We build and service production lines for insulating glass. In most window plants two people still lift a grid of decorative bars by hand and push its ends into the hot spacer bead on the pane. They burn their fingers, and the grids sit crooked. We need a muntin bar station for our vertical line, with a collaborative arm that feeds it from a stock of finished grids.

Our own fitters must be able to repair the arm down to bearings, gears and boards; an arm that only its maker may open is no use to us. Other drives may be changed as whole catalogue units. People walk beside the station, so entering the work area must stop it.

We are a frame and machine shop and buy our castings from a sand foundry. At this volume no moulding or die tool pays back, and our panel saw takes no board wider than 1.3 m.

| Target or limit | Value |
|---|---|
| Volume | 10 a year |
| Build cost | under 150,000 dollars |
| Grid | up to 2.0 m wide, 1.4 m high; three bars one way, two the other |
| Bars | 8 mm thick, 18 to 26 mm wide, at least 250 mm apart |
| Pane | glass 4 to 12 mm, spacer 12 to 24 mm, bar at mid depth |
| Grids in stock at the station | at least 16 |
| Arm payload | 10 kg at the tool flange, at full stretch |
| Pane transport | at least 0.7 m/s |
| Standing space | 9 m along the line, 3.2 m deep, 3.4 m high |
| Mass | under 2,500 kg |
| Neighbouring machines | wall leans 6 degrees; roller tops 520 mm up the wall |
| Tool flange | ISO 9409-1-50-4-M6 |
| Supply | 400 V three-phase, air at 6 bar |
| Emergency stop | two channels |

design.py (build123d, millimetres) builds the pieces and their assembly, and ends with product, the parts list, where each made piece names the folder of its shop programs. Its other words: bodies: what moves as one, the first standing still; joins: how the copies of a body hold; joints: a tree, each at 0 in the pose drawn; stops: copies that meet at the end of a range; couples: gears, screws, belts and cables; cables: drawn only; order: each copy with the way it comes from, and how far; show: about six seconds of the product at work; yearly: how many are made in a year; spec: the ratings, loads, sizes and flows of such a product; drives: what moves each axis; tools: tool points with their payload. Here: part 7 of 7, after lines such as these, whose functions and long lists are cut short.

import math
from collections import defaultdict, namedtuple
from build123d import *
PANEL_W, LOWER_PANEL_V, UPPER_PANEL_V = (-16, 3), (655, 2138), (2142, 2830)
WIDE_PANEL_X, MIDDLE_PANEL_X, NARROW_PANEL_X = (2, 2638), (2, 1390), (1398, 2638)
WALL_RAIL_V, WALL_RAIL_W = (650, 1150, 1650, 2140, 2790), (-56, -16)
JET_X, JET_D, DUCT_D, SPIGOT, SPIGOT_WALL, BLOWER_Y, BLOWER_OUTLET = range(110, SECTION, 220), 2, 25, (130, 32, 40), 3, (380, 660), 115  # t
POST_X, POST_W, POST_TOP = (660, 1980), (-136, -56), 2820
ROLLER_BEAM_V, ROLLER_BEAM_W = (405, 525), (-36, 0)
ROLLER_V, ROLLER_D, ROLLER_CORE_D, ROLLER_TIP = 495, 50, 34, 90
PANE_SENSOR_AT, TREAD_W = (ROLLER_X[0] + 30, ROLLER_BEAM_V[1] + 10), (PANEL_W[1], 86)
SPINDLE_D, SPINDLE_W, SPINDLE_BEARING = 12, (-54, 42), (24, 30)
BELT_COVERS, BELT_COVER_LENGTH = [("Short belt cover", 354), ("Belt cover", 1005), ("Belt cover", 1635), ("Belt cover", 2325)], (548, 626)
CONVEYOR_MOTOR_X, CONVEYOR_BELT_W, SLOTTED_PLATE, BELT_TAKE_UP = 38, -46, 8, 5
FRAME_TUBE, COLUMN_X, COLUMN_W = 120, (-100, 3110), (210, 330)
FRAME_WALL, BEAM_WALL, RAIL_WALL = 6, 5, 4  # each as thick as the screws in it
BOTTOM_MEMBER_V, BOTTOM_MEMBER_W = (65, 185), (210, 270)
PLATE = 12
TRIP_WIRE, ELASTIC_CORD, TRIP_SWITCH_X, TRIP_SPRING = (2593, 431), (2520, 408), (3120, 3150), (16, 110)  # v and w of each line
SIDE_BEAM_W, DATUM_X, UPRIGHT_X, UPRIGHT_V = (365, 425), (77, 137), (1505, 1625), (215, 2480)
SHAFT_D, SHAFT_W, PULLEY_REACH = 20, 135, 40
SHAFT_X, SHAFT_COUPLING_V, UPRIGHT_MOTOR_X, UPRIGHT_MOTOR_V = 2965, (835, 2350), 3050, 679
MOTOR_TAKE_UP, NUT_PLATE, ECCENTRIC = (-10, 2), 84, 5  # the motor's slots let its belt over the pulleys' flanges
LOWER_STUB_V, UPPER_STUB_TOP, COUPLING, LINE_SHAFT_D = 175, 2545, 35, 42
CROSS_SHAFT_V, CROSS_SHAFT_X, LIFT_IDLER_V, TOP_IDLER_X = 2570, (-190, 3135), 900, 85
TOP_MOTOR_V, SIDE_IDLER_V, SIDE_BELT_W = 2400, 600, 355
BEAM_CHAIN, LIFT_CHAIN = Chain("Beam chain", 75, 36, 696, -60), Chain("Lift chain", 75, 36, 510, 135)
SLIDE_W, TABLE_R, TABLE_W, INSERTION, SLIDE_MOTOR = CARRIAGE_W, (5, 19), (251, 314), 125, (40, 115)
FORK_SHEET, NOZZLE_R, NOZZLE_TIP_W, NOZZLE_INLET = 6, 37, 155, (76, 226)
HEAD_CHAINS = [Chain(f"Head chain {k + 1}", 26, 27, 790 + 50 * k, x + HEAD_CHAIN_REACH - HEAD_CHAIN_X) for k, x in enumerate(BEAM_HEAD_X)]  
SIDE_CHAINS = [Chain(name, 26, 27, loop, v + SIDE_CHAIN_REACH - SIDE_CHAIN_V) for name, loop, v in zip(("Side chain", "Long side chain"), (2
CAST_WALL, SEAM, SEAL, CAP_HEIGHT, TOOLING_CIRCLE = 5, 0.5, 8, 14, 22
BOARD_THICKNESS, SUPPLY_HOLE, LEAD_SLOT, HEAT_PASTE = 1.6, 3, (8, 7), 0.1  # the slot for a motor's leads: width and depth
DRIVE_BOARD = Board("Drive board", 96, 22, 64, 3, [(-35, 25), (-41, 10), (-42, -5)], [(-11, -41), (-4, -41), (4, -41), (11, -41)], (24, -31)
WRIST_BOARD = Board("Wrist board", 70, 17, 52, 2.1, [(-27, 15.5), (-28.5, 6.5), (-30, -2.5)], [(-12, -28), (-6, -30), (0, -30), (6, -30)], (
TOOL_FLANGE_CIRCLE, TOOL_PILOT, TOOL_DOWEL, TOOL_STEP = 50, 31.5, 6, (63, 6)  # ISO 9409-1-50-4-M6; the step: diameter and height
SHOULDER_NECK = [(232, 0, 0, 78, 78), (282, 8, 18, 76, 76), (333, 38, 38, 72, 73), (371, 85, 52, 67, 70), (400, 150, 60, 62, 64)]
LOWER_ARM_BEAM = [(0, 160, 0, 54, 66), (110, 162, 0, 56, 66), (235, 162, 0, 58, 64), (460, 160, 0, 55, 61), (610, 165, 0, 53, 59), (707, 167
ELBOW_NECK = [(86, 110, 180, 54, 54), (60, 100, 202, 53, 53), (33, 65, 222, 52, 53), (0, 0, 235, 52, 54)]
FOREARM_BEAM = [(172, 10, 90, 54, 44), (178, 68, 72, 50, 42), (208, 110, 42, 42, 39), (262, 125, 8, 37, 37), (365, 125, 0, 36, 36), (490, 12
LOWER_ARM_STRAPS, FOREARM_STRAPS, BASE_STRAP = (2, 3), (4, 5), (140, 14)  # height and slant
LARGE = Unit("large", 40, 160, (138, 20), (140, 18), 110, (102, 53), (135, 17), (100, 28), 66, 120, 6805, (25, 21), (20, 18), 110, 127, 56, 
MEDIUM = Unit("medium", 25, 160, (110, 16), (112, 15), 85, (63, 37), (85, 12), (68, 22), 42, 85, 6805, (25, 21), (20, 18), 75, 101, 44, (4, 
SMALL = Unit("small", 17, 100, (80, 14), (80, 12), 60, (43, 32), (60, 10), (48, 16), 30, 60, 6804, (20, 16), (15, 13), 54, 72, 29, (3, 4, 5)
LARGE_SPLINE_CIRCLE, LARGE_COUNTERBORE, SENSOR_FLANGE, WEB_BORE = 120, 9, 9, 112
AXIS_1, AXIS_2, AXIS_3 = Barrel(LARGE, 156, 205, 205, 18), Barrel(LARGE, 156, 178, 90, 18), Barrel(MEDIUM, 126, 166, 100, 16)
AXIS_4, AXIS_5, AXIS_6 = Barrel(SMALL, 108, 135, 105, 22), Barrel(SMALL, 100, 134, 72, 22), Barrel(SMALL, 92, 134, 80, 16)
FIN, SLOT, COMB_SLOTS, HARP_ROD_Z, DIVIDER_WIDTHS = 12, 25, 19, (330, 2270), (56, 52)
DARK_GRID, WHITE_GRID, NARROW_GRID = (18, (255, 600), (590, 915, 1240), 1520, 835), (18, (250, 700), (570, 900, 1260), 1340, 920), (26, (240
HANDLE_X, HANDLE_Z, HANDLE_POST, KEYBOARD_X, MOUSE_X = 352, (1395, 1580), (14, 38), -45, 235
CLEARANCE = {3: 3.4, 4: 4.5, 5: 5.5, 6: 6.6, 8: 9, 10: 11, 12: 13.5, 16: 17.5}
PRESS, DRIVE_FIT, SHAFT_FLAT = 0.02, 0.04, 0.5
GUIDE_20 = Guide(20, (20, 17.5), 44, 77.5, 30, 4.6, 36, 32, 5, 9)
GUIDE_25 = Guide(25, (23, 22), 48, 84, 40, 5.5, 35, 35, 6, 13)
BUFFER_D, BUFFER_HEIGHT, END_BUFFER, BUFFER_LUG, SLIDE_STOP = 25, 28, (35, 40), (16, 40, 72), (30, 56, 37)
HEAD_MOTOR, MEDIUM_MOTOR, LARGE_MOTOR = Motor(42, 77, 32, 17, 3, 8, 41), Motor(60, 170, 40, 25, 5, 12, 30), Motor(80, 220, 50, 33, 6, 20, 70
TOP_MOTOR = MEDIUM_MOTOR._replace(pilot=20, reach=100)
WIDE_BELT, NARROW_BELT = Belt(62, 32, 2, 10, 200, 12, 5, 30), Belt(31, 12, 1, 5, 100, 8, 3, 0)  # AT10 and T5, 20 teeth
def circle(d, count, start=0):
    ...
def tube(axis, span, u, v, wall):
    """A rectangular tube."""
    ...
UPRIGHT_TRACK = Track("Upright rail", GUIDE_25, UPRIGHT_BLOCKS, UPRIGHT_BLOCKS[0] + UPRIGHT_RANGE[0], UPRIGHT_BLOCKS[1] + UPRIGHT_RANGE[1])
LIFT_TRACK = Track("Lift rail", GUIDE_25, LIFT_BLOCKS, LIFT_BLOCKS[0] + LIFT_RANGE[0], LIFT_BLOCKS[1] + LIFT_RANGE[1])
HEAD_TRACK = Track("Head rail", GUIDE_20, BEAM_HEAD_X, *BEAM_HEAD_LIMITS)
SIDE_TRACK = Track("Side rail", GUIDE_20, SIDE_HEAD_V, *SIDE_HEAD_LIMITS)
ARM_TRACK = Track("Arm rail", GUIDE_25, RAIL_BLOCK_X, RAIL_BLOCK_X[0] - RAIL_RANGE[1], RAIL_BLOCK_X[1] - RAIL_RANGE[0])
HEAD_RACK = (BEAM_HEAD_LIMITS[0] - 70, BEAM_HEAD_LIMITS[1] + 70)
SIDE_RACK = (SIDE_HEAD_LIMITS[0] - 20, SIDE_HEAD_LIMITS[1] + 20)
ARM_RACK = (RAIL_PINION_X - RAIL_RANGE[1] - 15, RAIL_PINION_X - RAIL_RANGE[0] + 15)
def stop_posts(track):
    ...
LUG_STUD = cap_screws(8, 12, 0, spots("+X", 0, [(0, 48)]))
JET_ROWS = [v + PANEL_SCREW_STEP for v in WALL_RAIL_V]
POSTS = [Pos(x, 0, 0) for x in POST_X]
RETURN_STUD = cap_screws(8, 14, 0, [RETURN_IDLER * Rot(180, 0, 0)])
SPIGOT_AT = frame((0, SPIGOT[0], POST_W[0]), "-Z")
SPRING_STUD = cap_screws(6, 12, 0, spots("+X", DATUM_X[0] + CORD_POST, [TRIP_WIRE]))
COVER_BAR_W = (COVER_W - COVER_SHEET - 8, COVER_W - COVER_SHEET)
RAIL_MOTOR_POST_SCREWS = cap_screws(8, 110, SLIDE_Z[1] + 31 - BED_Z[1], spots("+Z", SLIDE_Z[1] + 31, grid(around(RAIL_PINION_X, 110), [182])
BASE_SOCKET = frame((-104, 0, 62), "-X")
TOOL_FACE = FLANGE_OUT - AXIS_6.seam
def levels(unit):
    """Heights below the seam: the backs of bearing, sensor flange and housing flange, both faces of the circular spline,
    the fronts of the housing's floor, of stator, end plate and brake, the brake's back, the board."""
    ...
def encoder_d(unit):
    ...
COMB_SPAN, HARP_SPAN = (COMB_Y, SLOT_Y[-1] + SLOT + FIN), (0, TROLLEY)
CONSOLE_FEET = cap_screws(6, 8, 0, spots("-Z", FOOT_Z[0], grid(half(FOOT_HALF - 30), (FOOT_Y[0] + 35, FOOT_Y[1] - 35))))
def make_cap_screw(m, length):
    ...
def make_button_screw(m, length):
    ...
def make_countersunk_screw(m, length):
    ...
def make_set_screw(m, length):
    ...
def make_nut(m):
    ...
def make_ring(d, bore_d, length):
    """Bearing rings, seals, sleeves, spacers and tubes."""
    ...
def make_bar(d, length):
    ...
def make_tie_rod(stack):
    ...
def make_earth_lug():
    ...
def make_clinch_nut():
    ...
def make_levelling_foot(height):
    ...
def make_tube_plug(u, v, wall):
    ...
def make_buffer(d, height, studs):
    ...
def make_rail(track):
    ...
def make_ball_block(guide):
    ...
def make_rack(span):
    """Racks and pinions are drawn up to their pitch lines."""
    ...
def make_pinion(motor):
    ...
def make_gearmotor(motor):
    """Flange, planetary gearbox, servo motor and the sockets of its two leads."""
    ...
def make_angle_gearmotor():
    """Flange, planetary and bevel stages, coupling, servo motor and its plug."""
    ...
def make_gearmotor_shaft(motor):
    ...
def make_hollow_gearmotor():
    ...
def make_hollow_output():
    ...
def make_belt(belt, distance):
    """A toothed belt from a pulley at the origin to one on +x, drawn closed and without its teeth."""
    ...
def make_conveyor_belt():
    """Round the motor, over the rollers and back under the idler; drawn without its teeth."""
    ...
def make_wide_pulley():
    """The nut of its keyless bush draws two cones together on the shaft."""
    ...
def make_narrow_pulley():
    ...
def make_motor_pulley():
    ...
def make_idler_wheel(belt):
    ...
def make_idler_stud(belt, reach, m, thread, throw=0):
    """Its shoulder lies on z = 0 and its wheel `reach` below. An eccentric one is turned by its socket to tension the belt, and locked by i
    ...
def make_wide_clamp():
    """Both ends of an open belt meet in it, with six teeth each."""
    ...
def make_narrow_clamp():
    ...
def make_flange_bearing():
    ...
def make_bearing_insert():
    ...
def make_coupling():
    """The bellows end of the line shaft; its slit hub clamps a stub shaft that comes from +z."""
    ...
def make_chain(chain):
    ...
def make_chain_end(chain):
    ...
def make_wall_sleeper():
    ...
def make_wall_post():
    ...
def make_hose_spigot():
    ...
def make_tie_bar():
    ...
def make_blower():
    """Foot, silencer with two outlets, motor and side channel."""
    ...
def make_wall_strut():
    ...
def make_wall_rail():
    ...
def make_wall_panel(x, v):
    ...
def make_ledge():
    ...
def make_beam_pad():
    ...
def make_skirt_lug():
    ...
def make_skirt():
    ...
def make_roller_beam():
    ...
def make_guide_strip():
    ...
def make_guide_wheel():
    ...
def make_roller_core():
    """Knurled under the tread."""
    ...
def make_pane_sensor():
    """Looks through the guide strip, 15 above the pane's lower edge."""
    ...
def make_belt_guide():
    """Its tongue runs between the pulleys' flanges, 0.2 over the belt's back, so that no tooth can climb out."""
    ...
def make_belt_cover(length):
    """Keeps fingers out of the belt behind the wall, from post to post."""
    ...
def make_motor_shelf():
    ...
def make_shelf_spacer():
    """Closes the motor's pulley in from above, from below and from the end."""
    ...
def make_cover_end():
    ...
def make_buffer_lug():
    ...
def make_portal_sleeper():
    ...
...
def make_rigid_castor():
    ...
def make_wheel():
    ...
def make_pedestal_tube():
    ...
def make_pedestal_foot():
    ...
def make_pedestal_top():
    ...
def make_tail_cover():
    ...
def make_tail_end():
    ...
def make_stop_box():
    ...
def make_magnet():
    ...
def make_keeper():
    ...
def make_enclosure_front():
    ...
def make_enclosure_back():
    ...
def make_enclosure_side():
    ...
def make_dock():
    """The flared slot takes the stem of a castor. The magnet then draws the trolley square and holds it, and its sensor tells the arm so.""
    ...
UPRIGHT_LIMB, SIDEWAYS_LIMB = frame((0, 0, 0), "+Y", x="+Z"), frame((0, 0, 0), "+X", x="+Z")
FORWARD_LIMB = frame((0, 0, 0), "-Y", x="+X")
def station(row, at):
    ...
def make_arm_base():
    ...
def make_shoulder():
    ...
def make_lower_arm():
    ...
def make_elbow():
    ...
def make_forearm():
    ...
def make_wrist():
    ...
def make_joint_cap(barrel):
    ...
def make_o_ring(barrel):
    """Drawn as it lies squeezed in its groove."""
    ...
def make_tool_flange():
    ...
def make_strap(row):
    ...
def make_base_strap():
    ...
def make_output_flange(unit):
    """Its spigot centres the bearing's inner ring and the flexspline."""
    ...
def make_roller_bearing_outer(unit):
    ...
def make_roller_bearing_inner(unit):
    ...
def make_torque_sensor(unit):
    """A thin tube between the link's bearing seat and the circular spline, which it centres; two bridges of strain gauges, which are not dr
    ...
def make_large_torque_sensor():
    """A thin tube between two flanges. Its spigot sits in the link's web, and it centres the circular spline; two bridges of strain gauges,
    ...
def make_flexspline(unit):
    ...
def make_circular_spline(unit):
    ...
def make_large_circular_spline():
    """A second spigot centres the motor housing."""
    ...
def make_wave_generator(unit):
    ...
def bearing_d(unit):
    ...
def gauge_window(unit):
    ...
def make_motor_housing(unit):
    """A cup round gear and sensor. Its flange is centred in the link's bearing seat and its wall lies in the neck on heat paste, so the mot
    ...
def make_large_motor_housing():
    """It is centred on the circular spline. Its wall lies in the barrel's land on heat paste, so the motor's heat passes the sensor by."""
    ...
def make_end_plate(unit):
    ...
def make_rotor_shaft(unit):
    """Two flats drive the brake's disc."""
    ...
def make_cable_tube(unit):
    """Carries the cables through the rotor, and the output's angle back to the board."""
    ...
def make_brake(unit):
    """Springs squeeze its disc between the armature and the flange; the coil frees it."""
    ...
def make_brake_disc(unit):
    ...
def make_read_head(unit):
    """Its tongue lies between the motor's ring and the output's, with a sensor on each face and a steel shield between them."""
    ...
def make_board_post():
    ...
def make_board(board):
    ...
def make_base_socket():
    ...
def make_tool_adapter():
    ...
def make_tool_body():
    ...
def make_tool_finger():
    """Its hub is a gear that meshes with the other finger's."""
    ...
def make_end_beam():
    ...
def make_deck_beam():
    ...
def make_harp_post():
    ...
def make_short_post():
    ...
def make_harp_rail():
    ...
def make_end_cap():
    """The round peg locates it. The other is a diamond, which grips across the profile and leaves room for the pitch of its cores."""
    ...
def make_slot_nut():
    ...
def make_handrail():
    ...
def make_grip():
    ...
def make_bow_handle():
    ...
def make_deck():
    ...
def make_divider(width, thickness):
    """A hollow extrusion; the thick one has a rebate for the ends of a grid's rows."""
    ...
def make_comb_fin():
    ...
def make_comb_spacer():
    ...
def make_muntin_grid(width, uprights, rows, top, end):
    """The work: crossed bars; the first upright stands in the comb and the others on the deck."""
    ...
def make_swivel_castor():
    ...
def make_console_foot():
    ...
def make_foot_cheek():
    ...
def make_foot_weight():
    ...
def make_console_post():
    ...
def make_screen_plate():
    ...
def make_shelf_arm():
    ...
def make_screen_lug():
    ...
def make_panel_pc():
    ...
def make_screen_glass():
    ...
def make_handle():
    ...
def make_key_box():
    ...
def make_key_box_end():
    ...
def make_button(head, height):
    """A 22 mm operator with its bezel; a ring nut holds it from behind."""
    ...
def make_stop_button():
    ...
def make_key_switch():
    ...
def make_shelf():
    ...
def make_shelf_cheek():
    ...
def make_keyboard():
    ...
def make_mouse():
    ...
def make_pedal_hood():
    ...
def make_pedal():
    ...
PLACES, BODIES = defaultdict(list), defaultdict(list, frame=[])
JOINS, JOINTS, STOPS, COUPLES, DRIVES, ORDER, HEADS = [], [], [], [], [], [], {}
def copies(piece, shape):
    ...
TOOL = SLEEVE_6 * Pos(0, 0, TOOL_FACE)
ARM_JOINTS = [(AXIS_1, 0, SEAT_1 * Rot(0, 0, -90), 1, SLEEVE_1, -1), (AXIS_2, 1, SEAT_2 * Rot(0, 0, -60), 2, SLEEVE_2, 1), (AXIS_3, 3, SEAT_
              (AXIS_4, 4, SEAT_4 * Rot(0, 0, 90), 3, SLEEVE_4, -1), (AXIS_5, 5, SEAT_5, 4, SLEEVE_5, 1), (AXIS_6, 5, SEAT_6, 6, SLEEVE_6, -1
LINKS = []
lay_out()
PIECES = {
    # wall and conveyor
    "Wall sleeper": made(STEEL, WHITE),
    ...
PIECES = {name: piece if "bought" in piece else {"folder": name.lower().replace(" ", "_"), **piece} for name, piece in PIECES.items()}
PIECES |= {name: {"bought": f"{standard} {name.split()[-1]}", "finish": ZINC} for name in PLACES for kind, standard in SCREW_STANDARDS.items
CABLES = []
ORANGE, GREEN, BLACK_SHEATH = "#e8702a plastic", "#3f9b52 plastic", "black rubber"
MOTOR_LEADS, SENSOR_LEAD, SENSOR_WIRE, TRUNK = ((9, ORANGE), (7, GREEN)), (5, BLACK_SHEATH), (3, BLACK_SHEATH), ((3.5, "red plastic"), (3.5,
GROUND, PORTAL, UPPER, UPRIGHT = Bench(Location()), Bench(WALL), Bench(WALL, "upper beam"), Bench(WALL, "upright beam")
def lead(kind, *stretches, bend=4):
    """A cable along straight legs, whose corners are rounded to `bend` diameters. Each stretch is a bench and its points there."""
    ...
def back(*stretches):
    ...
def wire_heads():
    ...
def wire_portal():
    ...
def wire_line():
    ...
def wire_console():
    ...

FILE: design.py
def wire_arm():
    """The trunk's three cables pass every joint in its cable tube, from board to board; each board feeds its own motor, brake, encoders and torque sensor."""
    held = [LINKS[holder].at(seat) for _, holder, seat, *_ in ARM_JOINTS]
    turning = [LINKS[other].at(sleeve) for *_, other, sleeve, _ in ARM_JOINTS]
    for bench, (barrel, *_) in zip(held, ARM_JOINTS):
        unit, z, board = barrel.unit, levels(barrel.unit), barrel.unit.board
        r, slot, window = unit.brake / 2, z.plate + LEAD_SLOT[1] / 2 + 1, gauge_window(unit).position.Z
        for (x, y), lane in zip(board.phases, (2.6, 0, -2.6)):
            lead((board.hole - 0.6, ORANGE), (bench, (unit.stator[0] / 2, lane, slot), (r + 3, lane, slot), (r + 3, lane, z.back - 5), (-x, y, z.back - 6), (-x, y, z.board)), bend=3)
        for finish, (x, y), start in (("white plastic", board.brake, z.back), ("grey plastic", board.encoder, z.back - 6.5)):
            lead((2, finish), (bench, (-x, y, start), (-x, y, z.board)))
        if unit is LARGE:
            gauges, hole = (z.shoulder + z.spline) / 2, -LARGE_SPLINE_CIRCLE / 2
            past_gear = (-unit.cup[0] / 2 - 2.5, 0, gauges), (hole, 0, gauges), (hole, 0, slot), (-r - 3, 0, slot)
        else:
            past_gear = (-unit.cup[0] / 2 - 2.5, 0, z.sensor - 4), (-r - 0.25, 0, z.sensor - 4), (-r - 0.25, 0, window), (-unit.housing / 2 - 1, 0, window)
        lead((0.3, "yellow plastic"), (bench, *past_gear, (past_gear[-1][0], 0, z.back - 4), *[(-board.gauges[0], board.gauges[1], height) for height in (z.back - 7, z.board)]))
    for n, (kind, (s, t)) in enumerate(zip(TRUNK, circle(5, 3, -30))):
        def terminal(k, side):
            """Its pad or socket on the motor's side of a board (0) or on the cap's (1)."""
            board = ARM_JOINTS[k][0].unit.board
            x, y = board.supply[2 * side + n] if n < 2 else board.bus
            return -x, y

        def tube(k):
            """From the cap's side of the board, through its bore and the cable tube, into the next link."""
            z, beyond = levels(ARM_JOINTS[k][0].unit), ARM_JOINTS[k][0].unit.hub[1] + 16
            top = z.board - BOARD_THICKNESS
            return (held[k], (*terminal(k, 1), top), (*terminal(k, 1), top - 14), (s, t, top - 14), (s, t, z.board + 10)), (turning[k], (s, t, 0), (s, t, beyond))

        def beside_motor(k, *level):
            """From the motor's side of the board, up between the motor and the barrel."""
            barrel, z = ARM_JOINTS[k][0], levels(ARM_JOINTS[k][0].unit)
            lane, r = 4 - 4 * n, (barrel.unit.housing / 2 + barrel.d / 2 - CAST_WALL) / 2
            return held[k], (*terminal(k, 0), z.board), (*terminal(k, 0), z.back - 6), (lane, -r, z.back - 3), *[(lane, -r, height) for height in (z.plate, *level)]

        along = lambda link, rows, at: (LINKS[link], *[(station(row, at) * Pos(s, t, 0)).position for row in rows])
        lead(kind, (LINKS[0].at(BASE_SOCKET), (s, t, -16), (s, t, -28)), (held[0], (4 - 4 * n, -LARGE.brake / 2 - 4, levels(LARGE).back - 6), (*terminal(0, 0), levels(LARGE).back - 6), (*terminal(0, 0), levels(LARGE).board)), bend=3)
        lead(kind, *tube(0), along(1, SHOULDER_NECK[1:3], UPRIGHT_LIMB), *back(beside_motor(1, -100)), bend=3)
        lead(kind, *tube(1), along(2, LOWER_ARM_BEAM[1:5], SIDEWAYS_LIMB), *back(*tube(2)), bend=3)
        lead(kind, beside_motor(2), along(3, ELBOW_NECK[2:3], FORWARD_LIMB), *back(*tube(3)), bend=3)
        lead(kind, beside_motor(3), along(4, FOREARM_BEAM[1:7], Location()), *back(*tube(4)), bend=3)
        lead(kind, beside_motor(4, -74), *back(beside_motor(5, -82)), bend=3)
        lead(kind, *tube(5)[:1], (turning[5], (s, t, 0), (s, t, TOOL_FACE - 4)), bend=3)
    on_strap = lambda link, row, at, angle: (LINKS[link], *[(station(row, at) * Pos((row[3] + 8) * math.cos(math.radians(angle)), (row[4] + 8) * math.sin(math.radians(angle)), z)).position for z in (-20, 20)])
    lead((7, "#c9ccd2 plastic"), (LINKS[0], (-142, -12, 62), (-150, -90, 70), (30, -120, 100), (50, -82, 146)), (LINKS[1], (100, 108, 240), (150, 80, 305), (190, -60, 300), (170, -250, 320)), (LINKS[2], (0, -250, 60)),
         *[on_strap(2, LOWER_ARM_BEAM[row], SIDEWAYS_LIMB, 0) for row in LOWER_ARM_STRAPS], (LINKS[2], (0, -246, 760)), (LINKS[3], (20, -100, 150), (110, 40, 200)), (LINKS[4], (150, 60, 85), (240, 115, 65)),
         *[on_strap(4, FOREARM_BEAM[row], Location(), 90) for row in FOREARM_STRAPS], (LINKS[5], (-90, 90, 60), (40, 80, 140)), (LINKS[6].at(TOOL), (0, 70, 33), (0, 33, 33)), bend=10)  # to the tool


wire_heads()
wire_portal()
wire_line()
wire_console()
wire_arm()


# ================================================================ one cycle: a pane runs in, the heads set up, the arm fetches a grid and the heads press it in
def arm_at(*angles, rail=0):
    return {"arm rail": rail} | {f"axis {k}": angle for k, angle in enumerate(angles, 1)}


def all_heads(part, value):
    return {f"{name} {part}": value for name in HEADS}


SET_UP = {"infeed": 1080, "conveyor": 1080, "outfeed": 1080, "upright beam": 1000, "upper beam": 450}
SET_UP |= {f"{row} head {k}": travel for row in ("lower", "upper") for k, travel in enumerate((250, 500, 750), 1)}
SET_UP |= {f"{side} head {k}": travel for side in ("left", "right") for k, travel in enumerate((150, 350), 1)}
SHOW = [
    {"move": SET_UP | arm_at(22.5, -18, 17.5, 11, -12, 92) | {"tool finger a": 20}, "seconds": 2},
    {"move": arm_at(42.6, -15.2, 15.9, 26.4, -25.5, 88.9), "seconds": 0.5},
    {"move": {"tool finger a": 8}, "seconds": 0.3},
    {"move": arm_at(44, -30.5, 1, 19, -32, 120), "seconds": 0.7},
    {"move": arm_at(200, -10, -15, 23, -29, 84, rail=420), "seconds": 1.6},
    {"move": arm_at(223, 15, -9, 24, -29, 84, rail=420), "seconds": 0.6},
    {"move": all_heads("jaw a", 16) | {"tool finger a": 20}, "seconds": 0.4},
    {"move": all_heads("insertion", INSERTION) | arm_at(190, 5, -25, 23, -29, 84, rail=420), "seconds": 0.8},
    {"move": all_heads("jaw a", 0), "seconds": 0.3},
    {"move": all_heads("insertion", 0) | arm_at(60, 0, -25, 0, 0, 0) | {"infeed": 2160, "conveyor": 2160, "outfeed": 2160}, "seconds": 1.5},
]

if __name__ == "__main__":
    assembly = Compound(children=[
        *copies("Wall sleeper", make_wall_sleeper()),  # Wall sleeper
        *copies("Wall post", make_wall_post()),  # Wall post
        *copies("Wall strut", make_wall_strut()),  # Wall strut
        *copies("Wall rail", make_wall_rail()),  # Wall rail
        *copies("Beam pad", make_beam_pad()),  # Beam pad
        *copies("Skirt lug", make_skirt_lug()),  # Skirt lug
        *copies("Hose spigot", make_hose_spigot()),  # Hose spigot
        *copies("Tie bar", make_tie_bar()),  # Tie bar
        *copies("Wide lower panel", make_wall_panel(WIDE_PANEL_X, LOWER_PANEL_V)),  # Wide lower panel
        *copies("Wide upper panel", make_wall_panel(WIDE_PANEL_X, UPPER_PANEL_V)),  # Wide upper panel
        *copies("Middle lower panel", make_wall_panel(MIDDLE_PANEL_X, LOWER_PANEL_V)),  # Middle lower panel
        *copies("Middle upper panel", make_wall_panel(MIDDLE_PANEL_X, UPPER_PANEL_V)),  # Middle upper panel
        *copies("Narrow lower panel", make_wall_panel(NARROW_PANEL_X, LOWER_PANEL_V)),  # Narrow lower panel
        *copies("Narrow upper panel", make_wall_panel(NARROW_PANEL_X, UPPER_PANEL_V)),  # Narrow upper panel
        *copies("Ledge", make_ledge()),  # Ledge
        *copies("Skirt", make_skirt()),  # Skirt
        *copies("Roller beam", make_roller_beam()),  # Roller beam
        *copies("Roller core", make_roller_core()),  # Roller core
        *copies("Motor shelf", make_motor_shelf()),  # Motor shelf
        *copies("Guide strip", make_guide_strip()),  # Guide strip
        *copies("Belt guide", make_belt_guide()),  # Belt guide
        *copies("Short belt cover", make_belt_cover(BELT_COVER_LENGTH[0])),  # Short belt cover
        *copies("Belt cover", make_belt_cover(BELT_COVER_LENGTH[1])),  # Belt cover
        *copies("Cover end", make_cover_end()),  # Cover end
        *copies("Shelf spacer", make_shelf_spacer()),  # Shelf spacer
        *copies("Roller tread", make_ring(ROLLER_D, ROLLER_CORE_D - 0.08, TREAD_W[1] - TREAD_W[0])),  # Roller tread
        *copies("Spindle bearing", make_ring(SPINDLE_BEARING[0] + DRIVE_FIT, SPINDLE_D + 0.14, SPINDLE_BEARING[1])),  # Spindle bearing
        *copies("Spindle", make_bar(SPINDLE_D + DRIVE_FIT, SPINDLE_W[1] - SPINDLE_W[0])),  # Spindle
        *copies("Guide wheel", make_guide_wheel()),  # Guide wheel
        *copies("Pane sensor", make_pane_sensor()),  # Pane sensor

        *copies("Rail plug", make_tube_plug(60, WALL_RAIL_W[1] - WALL_RAIL_W[0], RAIL_WALL)),  # Rail plug
        *copies("Post plug", make_tube_plug(60, POST_W[1] - POST_W[0], RAIL_WALL)),  # Post plug
        *copies("Blower", make_blower()),  # Blower
        *copies("Earth lug", make_earth_lug()),  # Earth lug
        *copies("Conveyor belt", make_conveyor_belt()),  # Conveyor belt
        *copies("Motor pulley", make_motor_pulley()),  # Motor pulley
        *copies("Narrow pulley", make_narrow_pulley()),  # Narrow pulley
        *copies("Return idler stud", make_idler_stud(NARROW_BELT, ROLLER_BEAM_W[0] - CONVEYOR_BELT_W, 8, RETURN_STUD.length)),  # Return idler stud
        *copies("Small gearmotor", make_gearmotor(MEDIUM_MOTOR)),  # Small gearmotor
        *copies("Small gearmotor output", make_gearmotor_shaft(MEDIUM_MOTOR)),  # Small gearmotor output
        *copies("Levelling foot", make_levelling_foot(105)),  # Levelling foot
        *copies("Short levelling foot", make_levelling_foot(78)),  # Short levelling foot
        *copies("Tall levelling foot", make_levelling_foot(140)),  # Tall levelling foot
        *copies("Portal sleeper", make_portal_sleeper()),  # Portal sleeper
        *copies("Column", make_column()),  # Column
        *copies("Top member", make_top_member()),  # Top member
        *copies("Bottom member", make_bottom_member()),  # Bottom member
        *copies("Bearing bracket", make_bearing_bracket()),  # Bearing bracket
        *copies("Bearing hanger", make_bearing_hanger()),  # Bearing hanger
        *copies("Idler bracket", make_idler_bracket()),  # Idler bracket
        *copies("Lift motor bracket", make_lift_motor_bracket()),  # Lift motor bracket
        *copies("Upright motor bracket", make_upright_motor_bracket()),  # Upright motor bracket
        *copies("Draw lug", make_draw_lug()),  # Draw lug
        *copies("Lifting pad", make_lifting_pad()),  # Lifting pad
        *copies("Gusset", make_gusset()),  # Gusset
        *copies("Lift chain bracket", make_lift_chain_bracket()),  # Lift chain bracket
        *copies("Scanner block", make_scanner_block()),  # Scanner block
        *copies("Scanner plate", make_scanner_plate()),  # Scanner plate
        *copies("Buffer lug", make_buffer_lug()),  # Buffer lug
        *copies("Datum beam", make_datum_beam()),  # Datum beam
        *copies("Cord post", make_cord_post()),  # Cord post
        *copies("Top stub", make_stub(SIDE_BEAM_W[0] - COLUMN_W[1])),  # Top stub
        *copies("Bottom stub", make_stub(SIDE_BEAM_W[0] - BOTTOM_MEMBER_W[1])),  # Bottom stub
        *copies("Cover arm", make_stub(COVER_BAR_W[0] - COLUMN_W[1])),  # Cover arm
        *copies("Left cover bar", make_cover_bar(0)),  # Left cover bar
        *copies("Left column cover", make_column_cover(0)),  # Left column cover
        *copies("Left plinth cover", make_plinth_cover(0)),  # Left plinth cover
        *copies("Right cover bar", make_cover_bar(1)),  # Right cover bar
        *copies("Right column cover", make_column_cover(1)),  # Right column cover
        *copies("Right plinth cover", make_plinth_cover(1)),  # Right plinth cover
        *copies("Corner cover", make_corner_cover()),  # Corner cover
        *copies("Scanner canopy", make_scanner_canopy()),  # Scanner canopy
        *copies("Cable tray", make_cable_tray()),  # Cable tray
        *copies("Short cable tray", make_bottom_tray()),  # Short cable tray
        *copies("Scanner guard", make_scanner_guard()),  # Scanner guard
        *copies("Boom", make_boom()),  # Boom
        *copies("Boom foot", make_boom_foot()),  # Boom foot
        *copies("Boom pad", make_boom_pad()),  # Boom pad
        *copies("Field box", make_field_box()),  # Field box
        *copies("Trip switch", make_trip_switch()),  # Trip switch
        *copies("Trip spring", make_buffer(*TRIP_SPRING, SPRING_STUD)),  # Trip spring
        *copies("Lifting ring", make_lifting_ring()),  # Lifting ring
        *copies("Floor scanner", make_floor_scanner()),  # Floor scanner
        *copies("Top scanner", make_top_scanner()),  # Top scanner
        *copies("Top scanner window", make_scanner_hood()),  # Top scanner window
        *copies("Upper beam", make_upper_beam()),  # Upper beam
        *copies("Upper end plate", make_upper_end_plate()),  # Upper end plate
        *copies("Lift arm", make_lift_arm()),  # Lift arm
        *copies("Lower beam", make_lower_beam()),  # Lower beam
        *copies("Lower end plate", make_lower_end_plate()),  # Lower end plate
        *copies("Chain block", make_chain_block()),  # Chain block
        *copies("Chain post", make_chain_post()),  # Chain post
        *copies("Upright beam", make_upright_beam()),  # Upright beam
        *copies("Top plate", make_top_plate()),  # Top plate
        *copies("Foot plate", make_foot_plate()),  # Foot plate
        *copies("Belt arm", make_belt_arm()),  # Belt arm
        *copies("Belt jaw", make_belt_jaw()),  # Belt jaw
        *copies("Chain bar", make_chain_bar()),  # Chain bar
        *copies("Chain lug", make_chain_lug()),  # Chain lug
        *copies("Chain seat", make_chain_seat()),  # Chain seat
        *copies("Upright pad", make_upright_pad()),  # Upright pad
        *copies("Trim strip", make_trim_strip()),  # Trim strip
        *copies("Shim", make_shim()),  # Shim
        *copies("Chain ledge", make_chain_ledge()),  # Chain ledge
        *copies("Rail seat", make_rail_seat()),  # Rail seat
        *copies("Top spacer", make_top_spacer()),  # Top spacer
        *copies("Jack block", make_jack_block()),  # Jack block
        *copies("Tension plate", make_tension_plate()),  # Tension plate
        *copies("Nut plate", make_nut_plate()),  # Nut plate
        *copies("Upright cover", make_upright_cover()),  # Upright cover
        *copies("Wide belt clamp", make_wide_clamp()),  # Wide belt clamp
        *copies("Narrow belt clamp", make_narrow_clamp()),  # Narrow belt clamp
        *copies("Lower stub shaft", make_bar(SHAFT_D, SHAFT_COUPLING_V[0] - LOWER_STUB_V)),  # Lower stub shaft
        *copies("Upper stub shaft", make_bar(SHAFT_D, UPPER_STUB_TOP - SHAFT_COUPLING_V[1])),  # Upper stub shaft
        *copies("Cross shaft", make_bar(SHAFT_D, CROSS_SHAFT_X[1] - CROSS_SHAFT_X[0])),  # Cross shaft
        *copies("Upright rail", make_rail(UPRIGHT_TRACK)),  # Upright rail
        *copies("Upright rail block", make_ball_block(GUIDE_25)),  # Upright rail block
        *copies("Lift rail", make_rail(LIFT_TRACK)),  # Lift rail
        *copies("Lift rail block", make_ball_block(GUIDE_25)),  # Lift rail block
        *copies("Head rail", make_rail(HEAD_TRACK)),  # Head rail
        *copies("Head rail block", make_ball_block(GUIDE_20)),  # Head rail block
        *copies("Side rail", make_rail(SIDE_TRACK)),  # Side rail
        *copies("Side rail block", make_ball_block(GUIDE_20)),  # Side rail block
        *copies("Arm rail", make_rail(ARM_TRACK)),  # Arm rail
        *copies("Arm rail block", make_ball_block(GUIDE_25)),  # Arm rail block
        *copies("Grommet 25 x 3", make_grommet(25, 23, 3)),  # Grommet 25 x 3
        *copies("Grommet 25 x 5", make_grommet(25, 23, 5)),  # Grommet 25 x 5
        *copies("Grommet 25 x 6", make_grommet(25, 23, 6)),  # Grommet 25 x 6
        *copies("Grommet 25 x 12", make_grommet(25, 23, 12)),  # Grommet 25 x 12
        *copies("Grommet 32 x 2", make_grommet(32, 30, 2)),  # Grommet 32 x 2
        *copies("Boom plug", make_boom_plug()),  # Boom plug
        *copies("Buffer", make_buffer(BUFFER_D, BUFFER_HEIGHT, CONSOLE_FEET)),  # Buffer
        *copies("Stop post", make_buffer(BUFFER_D, BUFFER_HEIGHT, stop_posts(HEAD_TRACK))),  # Stop post
        *copies("End buffer", make_buffer(*END_BUFFER, LUG_STUD)),  # End buffer
        *copies("Flange bearing", make_flange_bearing()),  # Flange bearing
        *copies("Flange bearing insert", make_bearing_insert()),  # Flange bearing insert
        *copies("Wide pulley", make_wide_pulley()),  # Wide pulley
        *copies("Line shaft", make_ring(LINE_SHAFT_D, LINE_SHAFT_D - 6, SHAFT_COUPLING_V[1] - SHAFT_COUPLING_V[0] - 2 * COUPLING)),  # Line shaft
        *copies("Line shaft coupling", make_coupling()),  # Line shaft coupling
        *copies("Wide idler stud", make_idler_stud(WIDE_BELT, PULLEY_REACH, 12, PLATE + 14, ECCENTRIC)),  # Wide idler stud
        *copies("Wide idler", make_idler_wheel(WIDE_BELT)),  # Wide idler
        *copies("Narrow idler stud", make_idler_stud(NARROW_BELT, SIDE_BEAM_W[0] - SIDE_BELT_W, 8, 70)),  # Narrow idler stud
        *copies("Narrow idler", make_idler_wheel(NARROW_BELT)),  # Narrow idler
        *copies("Motor belt", make_belt(WIDE_BELT, UPRIGHT_MOTOR_X - SHAFT_X)),  # Motor belt
        *copies("Bottom belt", make_belt(WIDE_BELT, SHAFT_X - COLUMN_X[0])),  # Bottom belt
        *copies("Top belt", make_belt(WIDE_BELT, SHAFT_X - TOP_IDLER_X)),  # Top belt
        *copies("Lift belt", make_belt(WIDE_BELT, CROSS_SHAFT_V - LIFT_IDLER_V)),  # Lift belt
        *copies("Side belt", make_belt(NARROW_BELT, TOP_MOTOR_V - SIDE_IDLER_V)),  # Side belt
        *copies("Upright gearmotor", make_gearmotor(LARGE_MOTOR)),  # Upright gearmotor
        *copies("Upright gearmotor output", make_gearmotor_shaft(LARGE_MOTOR)),  # Upright gearmotor output
        *copies("Lift gearmotor", make_hollow_gearmotor()),  # Lift gearmotor
        *copies("Lift gearmotor output", make_hollow_output()),  # Lift gearmotor output
        *copies("Top gearmotor", make_gearmotor(TOP_MOTOR)),  # Top gearmotor
        *copies("Top gearmotor output", make_gearmotor_shaft(TOP_MOTOR)),  # Top gearmotor output
        *copies("Beam chain", make_chain(BEAM_CHAIN)),  # Beam chain
        *copies("Lift chain", make_chain(LIFT_CHAIN)),  # Lift chain
        *copies("Head chain 1", make_chain(HEAD_CHAINS[0])),  # Head chain 1
        *copies("Head chain 2", make_chain(HEAD_CHAINS[1])),  # Head chain 2
        *copies("Head chain 3", make_chain(HEAD_CHAINS[2])),  # Head chain 3
        *copies("Side chain", make_chain(SIDE_CHAINS[0])),  # Side chain
        *copies("Long side chain", make_chain(SIDE_CHAINS[1])),  # Long side chain
        *copies("Chain end", make_chain_end(HEAD_CHAINS[0])),  # Chain end
        *copies("Wide chain end", make_chain_end(BEAM_CHAIN)),  # Wide chain end
        *copies("Cord eye", make_cord_eye()),  # Cord eye
        *copies("Head carriage", make_head_carriage()),  # Head carriage
        *copies("Side carriage", make_side_carriage()),  # Side carriage
        *copies("Head spacer", make_head_spacer()),  # Head spacer
        *copies("Belt finger", make_belt_finger()),  # Belt finger
        *copies("Finger", make_finger()),  # Finger
        *copies("Bead nozzle", make_bead_nozzle()),  # Bead nozzle
        *copies("Sensor fork", make_sensor_fork()),  # Sensor fork
        *copies("Head hood", make_head_hood()),  # Head hood
        *copies("Upper chain plate", make_upper_chain_plate()),  # Upper chain plate
        *copies("Lower chain plate", make_lower_chain_plate()),  # Lower chain plate
        *copies("Chain tongue", make_chain_tongue()),  # Chain tongue
        *copies("Head buffer", make_head_buffer()),  # Head buffer
        *copies("Head gearmotor", make_angle_gearmotor()),  # Head gearmotor
        *copies("Head gearmotor output", make_gearmotor_shaft(HEAD_MOTOR)),  # Head gearmotor output
        *copies("Beam rack", make_rack(HEAD_RACK)),  # Beam rack
        *copies("Side rack", make_rack(SIDE_RACK)),  # Side rack
        *copies("Head pinion", make_pinion(HEAD_MOTOR)),  # Head pinion
        *copies("Arm rack", make_rack(ARM_RACK)),  # Arm rack
        *copies("Rail pinion", make_pinion(MEDIUM_MOTOR)),  # Rail pinion
        *copies("Insertion slide", make_slide_body()),  # Insertion slide
        *copies("Insertion table", make_slide_table()),  # Insertion table
        *copies("Gripper", make_gripper_body()),  # Gripper
        *copies("Gripper jaw", make_gripper_jaw()),  # Gripper jaw
        *copies("Glass sensor", make_glass_sensor()),  # Glass sensor
        *copies("Rail bed", make_rail_bed()),  # Rail bed
        *copies("Arm slide", make_arm_slide()),  # Arm slide
        *copies("Rail motor plate", make_rail_motor_plate()),  # Rail motor plate
        *copies("Slide stop", make_slide_stop()),  # Slide stop
        *copies("Outrigger", make_outrigger()),  # Outrigger
        *copies("Pedestal tube", make_pedestal_tube()),  # Pedestal tube
        *copies("Pedestal top", make_pedestal_top()),  # Pedestal top
        *copies("Pedestal foot", make_pedestal_foot()),  # Pedestal foot
        *copies("Motor post", make_ring(18, CLEARANCE[8], RAIL_MOTOR_POST_SCREWS.grip - 10)),  # Motor post
        *copies("Enclosure front", make_enclosure_front()),  # Enclosure front
        *copies("Enclosure back", make_enclosure_back()),  # Enclosure back
        *copies("Enclosure side", make_enclosure_side()),  # Enclosure side
        *copies("Tail cover", make_tail_cover()),  # Tail cover
        *copies("Tail end", make_tail_end()),  # Tail end
        *copies("Dock", make_dock()),  # Dock
        *copies("Holding magnet", make_magnet()),  # Holding magnet
        *copies("Stop box", make_stop_box()),  # Stop box
        *copies("Floor anchor", make_floor_anchor()),  # Floor anchor
        *copies("Rigid castor", make_rigid_castor()),  # Rigid castor
        *copies("Rigid castor wheel", make_wheel()),  # Rigid castor wheel
        *copies("Arm base", make_arm_base()),  # Arm base
        *copies("Shoulder", make_shoulder()),  # Shoulder
        *copies("Lower arm", make_lower_arm()),  # Lower arm
        *copies("Elbow", make_elbow()),  # Elbow
        *copies("Forearm", make_forearm()),  # Forearm
        *copies("Wrist", make_wrist()),  # Wrist
        *copies("Tool flange", make_tool_flange()),  # Tool flange
        *copies("Tool adapter", make_tool_adapter()),  # Tool adapter
        *copies("Axis 2 cap", make_joint_cap(AXIS_2)),  # Axis 2 cap
        *copies("Axis 3 cap", make_joint_cap(AXIS_3)),  # Axis 3 cap
        *copies("Axis 4 cap", make_joint_cap(AXIS_4)),  # Axis 4 cap
        *copies("Axis 5 cap", make_joint_cap(AXIS_5)),  # Axis 5 cap
        *copies("Axis 6 cap", make_joint_cap(AXIS_6)),  # Axis 6 cap
        *copies("Axis 2 O-ring", make_o_ring(AXIS_2)),  # Axis 2 O-ring
        *copies("Axis 3 O-ring", make_o_ring(AXIS_3)),  # Axis 3 O-ring
        *copies("Axis 4 O-ring", make_o_ring(AXIS_4)),  # Axis 4 O-ring
        *copies("Axis 5 O-ring", make_o_ring(AXIS_5)),  # Axis 5 O-ring
        *copies("Axis 6 O-ring", make_o_ring(AXIS_6)),  # Axis 6 O-ring
        *copies("Grey plug", make_bar(CLEARANCE[6] + 1, CAST_WALL)),  # Grey plug
        *copies("White plug", make_bar(CLEARANCE[6] + 1, CAST_WALL)),  # White plug
        *copies("Tool dowel", make_bar(TOOL_DOWEL + PRESS, 12)),  # Tool dowel
        *copies("Large output flange", make_output_flange(LARGE)),  # Large output flange
        *copies("Large motor housing", make_large_motor_housing()),  # Large motor housing
        *copies("Large end plate", make_end_plate(LARGE)),  # Large end plate
        *copies("Large torque sensor", make_large_torque_sensor()),  # Large torque sensor
        *copies("Large rotor shaft", make_rotor_shaft(LARGE)),  # Large rotor shaft
        *copies("Large cable tube", make_cable_tube(LARGE)),  # Large cable tube
        *copies("Large output bearing outer", make_roller_bearing_outer(LARGE)),  # Large output bearing outer
        *copies("Large output bearing inner", make_roller_bearing_inner(LARGE)),  # Large output bearing inner
        *copies("Large flexspline", make_flexspline(LARGE)),  # Large flexspline
        *copies("Large circular spline", make_large_circular_spline()),  # Large circular spline
        *copies("Large wave generator", make_wave_generator(LARGE)),  # Large wave generator
        *copies("Large stator", make_ring(LARGE.stator[0], LARGE.rotor + 1, LARGE.stator[1])),  # Large stator
        *copies("Large rotor", make_ring(LARGE.rotor, LARGE.shaft[0] + 3.04, LARGE.stator[1])),  # Large rotor
        *copies("Large brake", make_brake(LARGE)),  # Large brake
        *copies("Large brake disc", make_brake_disc(LARGE)),  # Large brake disc
        *copies("Large seal", make_ring(LARGE.bearing[0] + 0.08, LARGE.race - 2, SEAL - 1)),  # Large seal
        *copies("Medium output flange", make_output_flange(MEDIUM)),  # Medium output flange
        *copies("Medium motor housing", make_motor_housing(MEDIUM)),  # Medium motor housing
        *copies("Medium end plate", make_end_plate(MEDIUM)),  # Medium end plate
        *copies("Medium torque sensor", make_torque_sensor(MEDIUM)),  # Medium torque sensor
        *copies("Medium rotor shaft", make_rotor_shaft(MEDIUM)),  # Medium rotor shaft
        *copies("Medium cable tube", make_cable_tube(MEDIUM)),  # Medium cable tube
        *copies("Medium output bearing outer", make_roller_bearing_outer(MEDIUM)),  # Medium output bearing outer
        *copies("Medium output bearing inner", make_roller_bearing_inner(MEDIUM)),  # Medium output bearing inner
        *copies("Medium flexspline", make_flexspline(MEDIUM)),  # Medium flexspline
        *copies("Medium circular spline", make_circular_spline(MEDIUM)),  # Medium circular spline
        *copies("Medium wave generator", make_wave_generator(MEDIUM)),  # Medium wave generator
        *copies("Medium stator", make_ring(MEDIUM.stator[0], MEDIUM.rotor + 1, MEDIUM.stator[1])),  # Medium stator
        *copies("Medium rotor", make_ring(MEDIUM.rotor, MEDIUM.shaft[0] + 3.04, MEDIUM.stator[1])),  # Medium rotor
        *copies("Medium brake", make_brake(MEDIUM)),  # Medium brake
        *copies("Medium brake disc", make_brake_disc(MEDIUM)),  # Medium brake disc
        *copies("Medium seal", make_ring(MEDIUM.bearing[0] + 0.08, MEDIUM.race - 2, SEAL - 1)),  # Medium seal
        *copies("Small output flange", make_output_flange(SMALL)),  # Small output flange
        *copies("Small motor housing", make_motor_housing(SMALL)),  # Small motor housing
        *copies("Small end plate", make_end_plate(SMALL)),  # Small end plate
        *copies("Small torque sensor", make_torque_sensor(SMALL)),  # Small torque sensor
        *copies("Small rotor shaft", make_rotor_shaft(SMALL)),  # Small rotor shaft
        *copies("Small cable tube", make_cable_tube(SMALL)),  # Small cable tube
        *copies("Small output bearing outer", make_roller_bearing_outer(SMALL)),  # Small output bearing outer
        *copies("Small output bearing inner", make_roller_bearing_inner(SMALL)),  # Small output bearing inner
        *copies("Small flexspline", make_flexspline(SMALL)),  # Small flexspline
        *copies("Small circular spline", make_circular_spline(SMALL)),  # Small circular spline
        *copies("Small wave generator", make_wave_generator(SMALL)),  # Small wave generator
        *copies("Small stator", make_ring(SMALL.stator[0], SMALL.rotor + 1, SMALL.stator[1])),  # Small stator
        *copies("Small rotor", make_ring(SMALL.rotor, SMALL.shaft[0] + 3.04, SMALL.stator[1])),  # Small rotor
        *copies("Small brake", make_brake(SMALL)),  # Small brake
        *copies("Small brake disc", make_brake_disc(SMALL)),  # Small brake disc
        *copies("Small seal", make_ring(SMALL.bearing[0] + 0.08, SMALL.race - 2, SEAL - 1)),  # Small seal
        *copies("Bearing 6805 outer", make_ring(bearing_d(LARGE), LARGE.shaft[0] + 3.9, 7)),  # Bearing 6805 outer
        *copies("Bearing 6805 inner", make_ring(LARGE.shaft[0] + 3.8, LARGE.shaft[0], 7)),  # Bearing 6805 inner
        *copies("Bearing 6804 outer", make_ring(bearing_d(SMALL), SMALL.shaft[0] + 3.9, 7)),  # Bearing 6804 outer
        *copies("Bearing 6804 inner", make_ring(SMALL.shaft[0] + 3.8, SMALL.shaft[0], 7)),  # Bearing 6804 inner
        *copies("Motor encoder ring 25", make_ring(encoder_d(LARGE), LARGE.shaft[0] + 0.04, 2)),  # Motor encoder ring 25
        *copies("Output encoder ring 20", make_ring(encoder_d(LARGE), LARGE.tube[0] + 0.04, 2)),  # Output encoder ring 20
        *copies("Encoder read head 25", make_read_head(LARGE)),  # Encoder read head 25
        *copies("Motor encoder ring 20", make_ring(encoder_d(SMALL), SMALL.shaft[0] + 0.04, 2)),  # Motor encoder ring 20
        *copies("Output encoder ring 15", make_ring(encoder_d(SMALL), SMALL.tube[0] + 0.04, 2)),  # Output encoder ring 15
        *copies("Encoder read head 20", make_read_head(SMALL)),  # Encoder read head 20
        *copies("Board post", make_board_post()),  # Board post
        *copies("Drive board", make_board(DRIVE_BOARD)),  # Drive board
        *copies("Wrist board", make_board(WRIST_BOARD)),  # Wrist board
        *copies("Base socket", make_base_socket()),  # Base socket
        *copies("Base strap", make_base_strap()),  # Base strap
        *copies("Lower arm strap A", make_strap(LOWER_ARM_BEAM[LOWER_ARM_STRAPS[0]])),  # Lower arm strap A
        *copies("Forearm strap A", make_strap(FOREARM_BEAM[FOREARM_STRAPS[0]])),  # Forearm strap A
        *copies("Lower arm strap B", make_strap(LOWER_ARM_BEAM[LOWER_ARM_STRAPS[1]])),  # Lower arm strap B
        *copies("Forearm strap B", make_strap(FOREARM_BEAM[FOREARM_STRAPS[1]])),  # Forearm strap B
        *copies("Tool gripper", make_tool_body()),  # Tool gripper
        *copies("Tool finger", make_tool_finger()),  # Tool finger
        *copies("End beam", make_end_beam()),  # End beam
        *copies("Deck beam", make_deck_beam()),  # Deck beam
        *copies("Harp post", make_harp_post()),  # Harp post
        *copies("Short post", make_short_post()),  # Short post
        *copies("Harp rail", make_harp_rail()),  # Harp rail
        *copies("Handrail", make_handrail()),  # Handrail
        *copies("Deck", make_deck()),  # Deck
        *copies("Blue divider", make_divider(DIVIDER_WIDTHS[0], FIN)),  # Blue divider
        *copies("White divider", make_divider(DIVIDER_WIDTHS[1], SLOT)),  # White divider
        *copies("Comb fin", make_comb_fin()),  # Comb fin
        *copies("Comb spacer", make_comb_spacer()),  # Comb spacer
        *copies("Comb rod", make_tie_rod(COMB_SPAN)),  # Comb rod
        *copies("Harp rod", make_tie_rod(HARP_SPAN)),  # Harp rod
        *copies("End cap", make_end_cap()),  # End cap
        *copies("Bow handle", make_bow_handle()),  # Bow handle
        *copies("Handrail grip", make_grip()),  # Handrail grip
        *copies("Keeper", make_keeper()),  # Keeper
        *copies("Slot nut", make_slot_nut()),  # Slot nut
        *copies("Swivel castor", make_swivel_castor()),  # Swivel castor
        *copies("Swivel castor wheel", make_wheel()),  # Swivel castor wheel
        *copies("Dark grid", make_muntin_grid(*DARK_GRID)),  # Dark grid
        *copies("White grid", make_muntin_grid(*WHITE_GRID)),  # White grid
        *copies("Narrow grid", make_muntin_grid(*NARROW_GRID)),  # Narrow grid
        *copies("Foot weight", make_foot_weight()),  # Foot weight
        *copies("Console post", make_console_post()),  # Console post
        *copies("Console foot", make_console_foot()),  # Console foot
        *copies("Foot cheek", make_foot_cheek()),  # Foot cheek
        *copies("Shelf", make_shelf()),  # Shelf
        *copies("Shelf cheek", make_shelf_cheek()),  # Shelf cheek
        *copies("Screen plate", make_screen_plate()),  # Screen plate
        *copies("Screen lug", make_screen_lug()),  # Screen lug
        *copies("Shelf arm", make_shelf_arm()),  # Shelf arm
        *copies("Key box", make_key_box()),  # Key box
        *copies("Key box end", make_key_box_end()),  # Key box end
        *copies("Handle", make_handle()),  # Handle
        *copies("Handle post", make_ring(HANDLE_POST[0], CLEARANCE[6], HANDLE_POST[1])),  # Handle post
        *copies("Panel PC", make_panel_pc()),  # Panel PC
        *copies("Touch screen", make_screen_glass()),  # Touch screen
        *copies("Red button", make_button(22, 12)),  # Red button
        *copies("Green button", make_button(22, 12)),  # Green button

        *copies("Blue button", make_button(22, 12)),  # Blue button
        *copies("Amber button", make_button(22, 12)),  # Amber button
        *copies("Stop button", make_stop_button()),  # Stop button
        *copies("Key switch", make_key_switch()),  # Key switch
        *copies("Clinch nut", make_clinch_nut()),  # Clinch nut
        *copies("Button ring nut", make_ring(30, 22, 6)),  # Button ring nut
        *copies("Keyboard", make_keyboard()),  # Keyboard
        *copies("Mouse", make_mouse()),  # Mouse
        *copies("Foot switch", make_pedal_hood()),  # Foot switch
        *copies("Foot switch pedal", make_pedal()),  # Foot switch pedal
        *copies("Nut M5", make_nut(5)),  # Nut M5
        *copies("Nut M6", make_nut(6)),  # Nut M6
        *copies("Nut M8", make_nut(8)),  # Nut M8
        *copies("Nut M12", make_nut(12)),  # Nut M12
        *copies("Nut M16", make_nut(16)),  # Nut M16
        *copies("Button screw M3x6", make_button_screw(3, 6)),  # Button screw M3x6
        *copies("Button screw M4x8", make_button_screw(4, 8)),  # Button screw M4x8
        *copies("Button screw M4x10", make_button_screw(4, 10)),  # Button screw M4x10
        *copies("Button screw M5x8", make_button_screw(5, 8)),  # Button screw M5x8
        *copies("Button screw M5x10", make_button_screw(5, 10)),  # Button screw M5x10
        *copies("Button screw M5x12", make_button_screw(5, 12)),  # Button screw M5x12
        *copies("Button screw M6x14", make_button_screw(6, 14)),  # Button screw M6x14
        *copies("Cap screw M3x8", make_cap_screw(3, 8)),  # Cap screw M3x8
        *copies("Cap screw M3x16", make_cap_screw(3, 16)),  # Cap screw M3x16
        *copies("Cap screw M3x30", make_cap_screw(3, 30)),  # Cap screw M3x30
        *copies("Cap screw M4x16", make_cap_screw(4, 16)),  # Cap screw M4x16
        *copies("Cap screw M4x25", make_cap_screw(4, 25)),  # Cap screw M4x25
        *copies("Cap screw M4x30", make_cap_screw(4, 30)),  # Cap screw M4x30
        *copies("Cap screw M4x40", make_cap_screw(4, 40)),  # Cap screw M4x40
        *copies("Cap screw M5x10", make_cap_screw(5, 10)),  # Cap screw M5x10
        *copies("Cap screw M5x14", make_cap_screw(5, 14)),  # Cap screw M5x14
        *copies("Cap screw M5x16", make_cap_screw(5, 16)),  # Cap screw M5x16
        *copies("Cap screw M5x25", make_cap_screw(5, 25)),  # Cap screw M5x25
        *copies("Cap screw M5x35", make_cap_screw(5, 35)),  # Cap screw M5x35
        *copies("Cap screw M5x50", make_cap_screw(5, 50)),  # Cap screw M5x50
        *copies("Cap screw M6x12", make_cap_screw(6, 12)),  # Cap screw M6x12
        *copies("Cap screw M6x20", make_cap_screw(6, 20)),  # Cap screw M6x20
        *copies("Cap screw M6x22", make_cap_screw(6, 22)),  # Cap screw M6x22
        *copies("Cap screw M6x30", make_cap_screw(6, 30)),  # Cap screw M6x30
        *copies("Cap screw M6x40", make_cap_screw(6, 40)),  # Cap screw M6x40
        *copies("Cap screw M6x60", make_cap_screw(6, 60)),  # Cap screw M6x60
        *copies("Cap screw M6x65", make_cap_screw(6, 65)),  # Cap screw M6x65
        *copies("Cap screw M8x12", make_cap_screw(8, 12)),  # Cap screw M8x12
        *copies("Cap screw M8x16", make_cap_screw(8, 16)),  # Cap screw M8x16
        *copies("Cap screw M8x25", make_cap_screw(8, 25)),  # Cap screw M8x25
        *copies("Cap screw M8x45", make_cap_screw(8, 45)),  # Cap screw M8x45
        *copies("Cap screw M8x90", make_cap_screw(8, 90)),  # Cap screw M8x90
        *copies("Cap screw M8x110", make_cap_screw(8, 110)),  # Cap screw M8x110
        *copies("Cap screw M10x35", make_cap_screw(10, 35)),  # Cap screw M10x35
        *copies("Cap screw M10x50", make_cap_screw(10, 50)),  # Cap screw M10x50
        *copies("Cap screw M16x35", make_cap_screw(16, 35)),  # Cap screw M16x35
        *copies("Countersunk screw M3x10", make_countersunk_screw(3, 10)),  # Countersunk screw M3x10
        *copies("Countersunk screw M4x12", make_countersunk_screw(4, 12)),  # Countersunk screw M4x12
        *copies("Countersunk screw M4x25", make_countersunk_screw(4, 25)),  # Countersunk screw M4x25
        *copies("Countersunk screw M5x16", make_countersunk_screw(5, 16)),  # Countersunk screw M5x16
        *copies("Countersunk screw M5x22", make_countersunk_screw(5, 22)),  # Countersunk screw M5x22
        *copies("Countersunk screw M6x18", make_countersunk_screw(6, 18)),  # Countersunk screw M6x18
        *copies("Countersunk screw M8x50", make_countersunk_screw(8, 50)),  # Countersunk screw M8x50
        *copies("Set screw M4x6", make_set_screw(4, 6)),  # Set screw M4x6
        *copies("Set screw M6x16", make_set_screw(6, 16)),  # Set screw M6x16
    ])

product = {
    "name": "Muntin bar station with feeding arm",
    "yearly": 10,
    "pieces": PIECES,
    "bodies": dict(BODIES),
    "joins": JOINS,
    # The arm has its own full ranges; zones in its controller keep it off its pedestal, the enclosure and the portal. The line's controller keeps the heads clear of each other and of the beams.
    "joints": JOINTS,
    "stops": STOPS,
    "couples": COUPLES,
    "drives": DRIVES,
    "tools": [{"on": "Tool flange-1", "at": LINKS[6].at(TOOL).point(0, 0, 0), "payload_kg": 10}],
    # Supply: 3 x 400 V, fused 25 A behind a residual-current breaker in the control cabinet, which is left out with the line's amplifiers and the arm's controller
    # Rails, each with its fuse: 400 V 16 A for the seven large servos (3.5 kW in all) and the three blowers (0.55 kW each, on a motor breaker); 48 V 30 A for nine head motors and ten slides;
    # 48 V 30 A for the arm, 60 A for 5 s (axis 2 takes 30 A at its rating and full speed, 44 A at its peak; the controller shares the rail out); 24 V 10 A for the line's brakes, valves, sensors, scanners, magnet and panel; air at 6 bar.
    # Earth: a green-yellow lead from the field box to the portal, each wall section and the rail bed, and a core in each 400 V lead. The console has only 24 V.
    # Conveyors, beams, top motor, arm rail: an amplifier each; orange lead for phases and brake, green for the encoder (one hybrid lead on the rail motor). Blowers: black leads.
    # Heads: an amplifier with its own fuse for each motor, and a one-cable lead (phases, brake, encoder) through the head's own chain: orange to the travel motor, 3 A, 9 A peak; green to the slide, 1.5 A,
    # 4.5 A peak, with the glass sensor's cores. Air: two valves a head in the field box, for gripper and nozzle; their twin hose is drawn as one, which parts at the gripper
    # Arm: from the base socket, red (48 V) and black (0 V) cores of 4 mm2, soldered to each board and joined by keyed in-line plugs that pass the cable tubes, and a green lead (bus and two safe-stop channels) with a
    # socket on each side of a board. A board drives its motor (orange) and its 48 V brake (white), and reads the read head (grey: both encoders, with their turn counters) and both bridges of the torque sensor (yellow).
    # Each safe-stop channel (48 V, 2 mA) holds one of two solid-state relays in series in the supply of the gate drivers and of the brake's driver, so either one takes the torque off and drops the brake.
    # Tool: 24 V and bus by the grey lead in the straps. Pane sensors, foot switch, and the dock's magnet with its sensor: black leads to 24 V inputs and outputs. Panel PC and buttons: through the floor conduit.
    # Stop circuit: the console's stop button, the stop box, the trip switch and the four scanners feed the safety relay, which opens the drives' contactors and the arm's safe-stop channels and drops all brakes;
    # the grippers' valves keep their state. The racks and belts of the portal and the arm's rail run open, inside the scanners' fields.
    "cables": CABLES,
    # Frames are painted after welding and before anything is screwed on; rails are aligned to the wall on thin shims, which are left out
    "order": ORDER,
    "show": SHOW,
    "spec": {"grams": 2_000_000, "volts": 400, "flows": [
        {"of": "air", "bar": 0.1, "in": PORTAL.at(POSTS[0] * SPIGOT_AT).point(0, 0, SPIGOT[2] - 2), "out": PORTAL.point(JET_X[0], JET_ROWS[0], PANEL_W[1] - 2), "bore": JET_D},
        {"of": "air", "bar": 6, "in": HEADS["lower head 1"].point(0, NOZZLE_INLET[0] - 2, NOZZLE_INLET[1]), "out": HEADS["lower head 1"].point(0, NOZZLE_R, NOZZLE_TIP_W + 2), "bore": 2},
    ]},
}
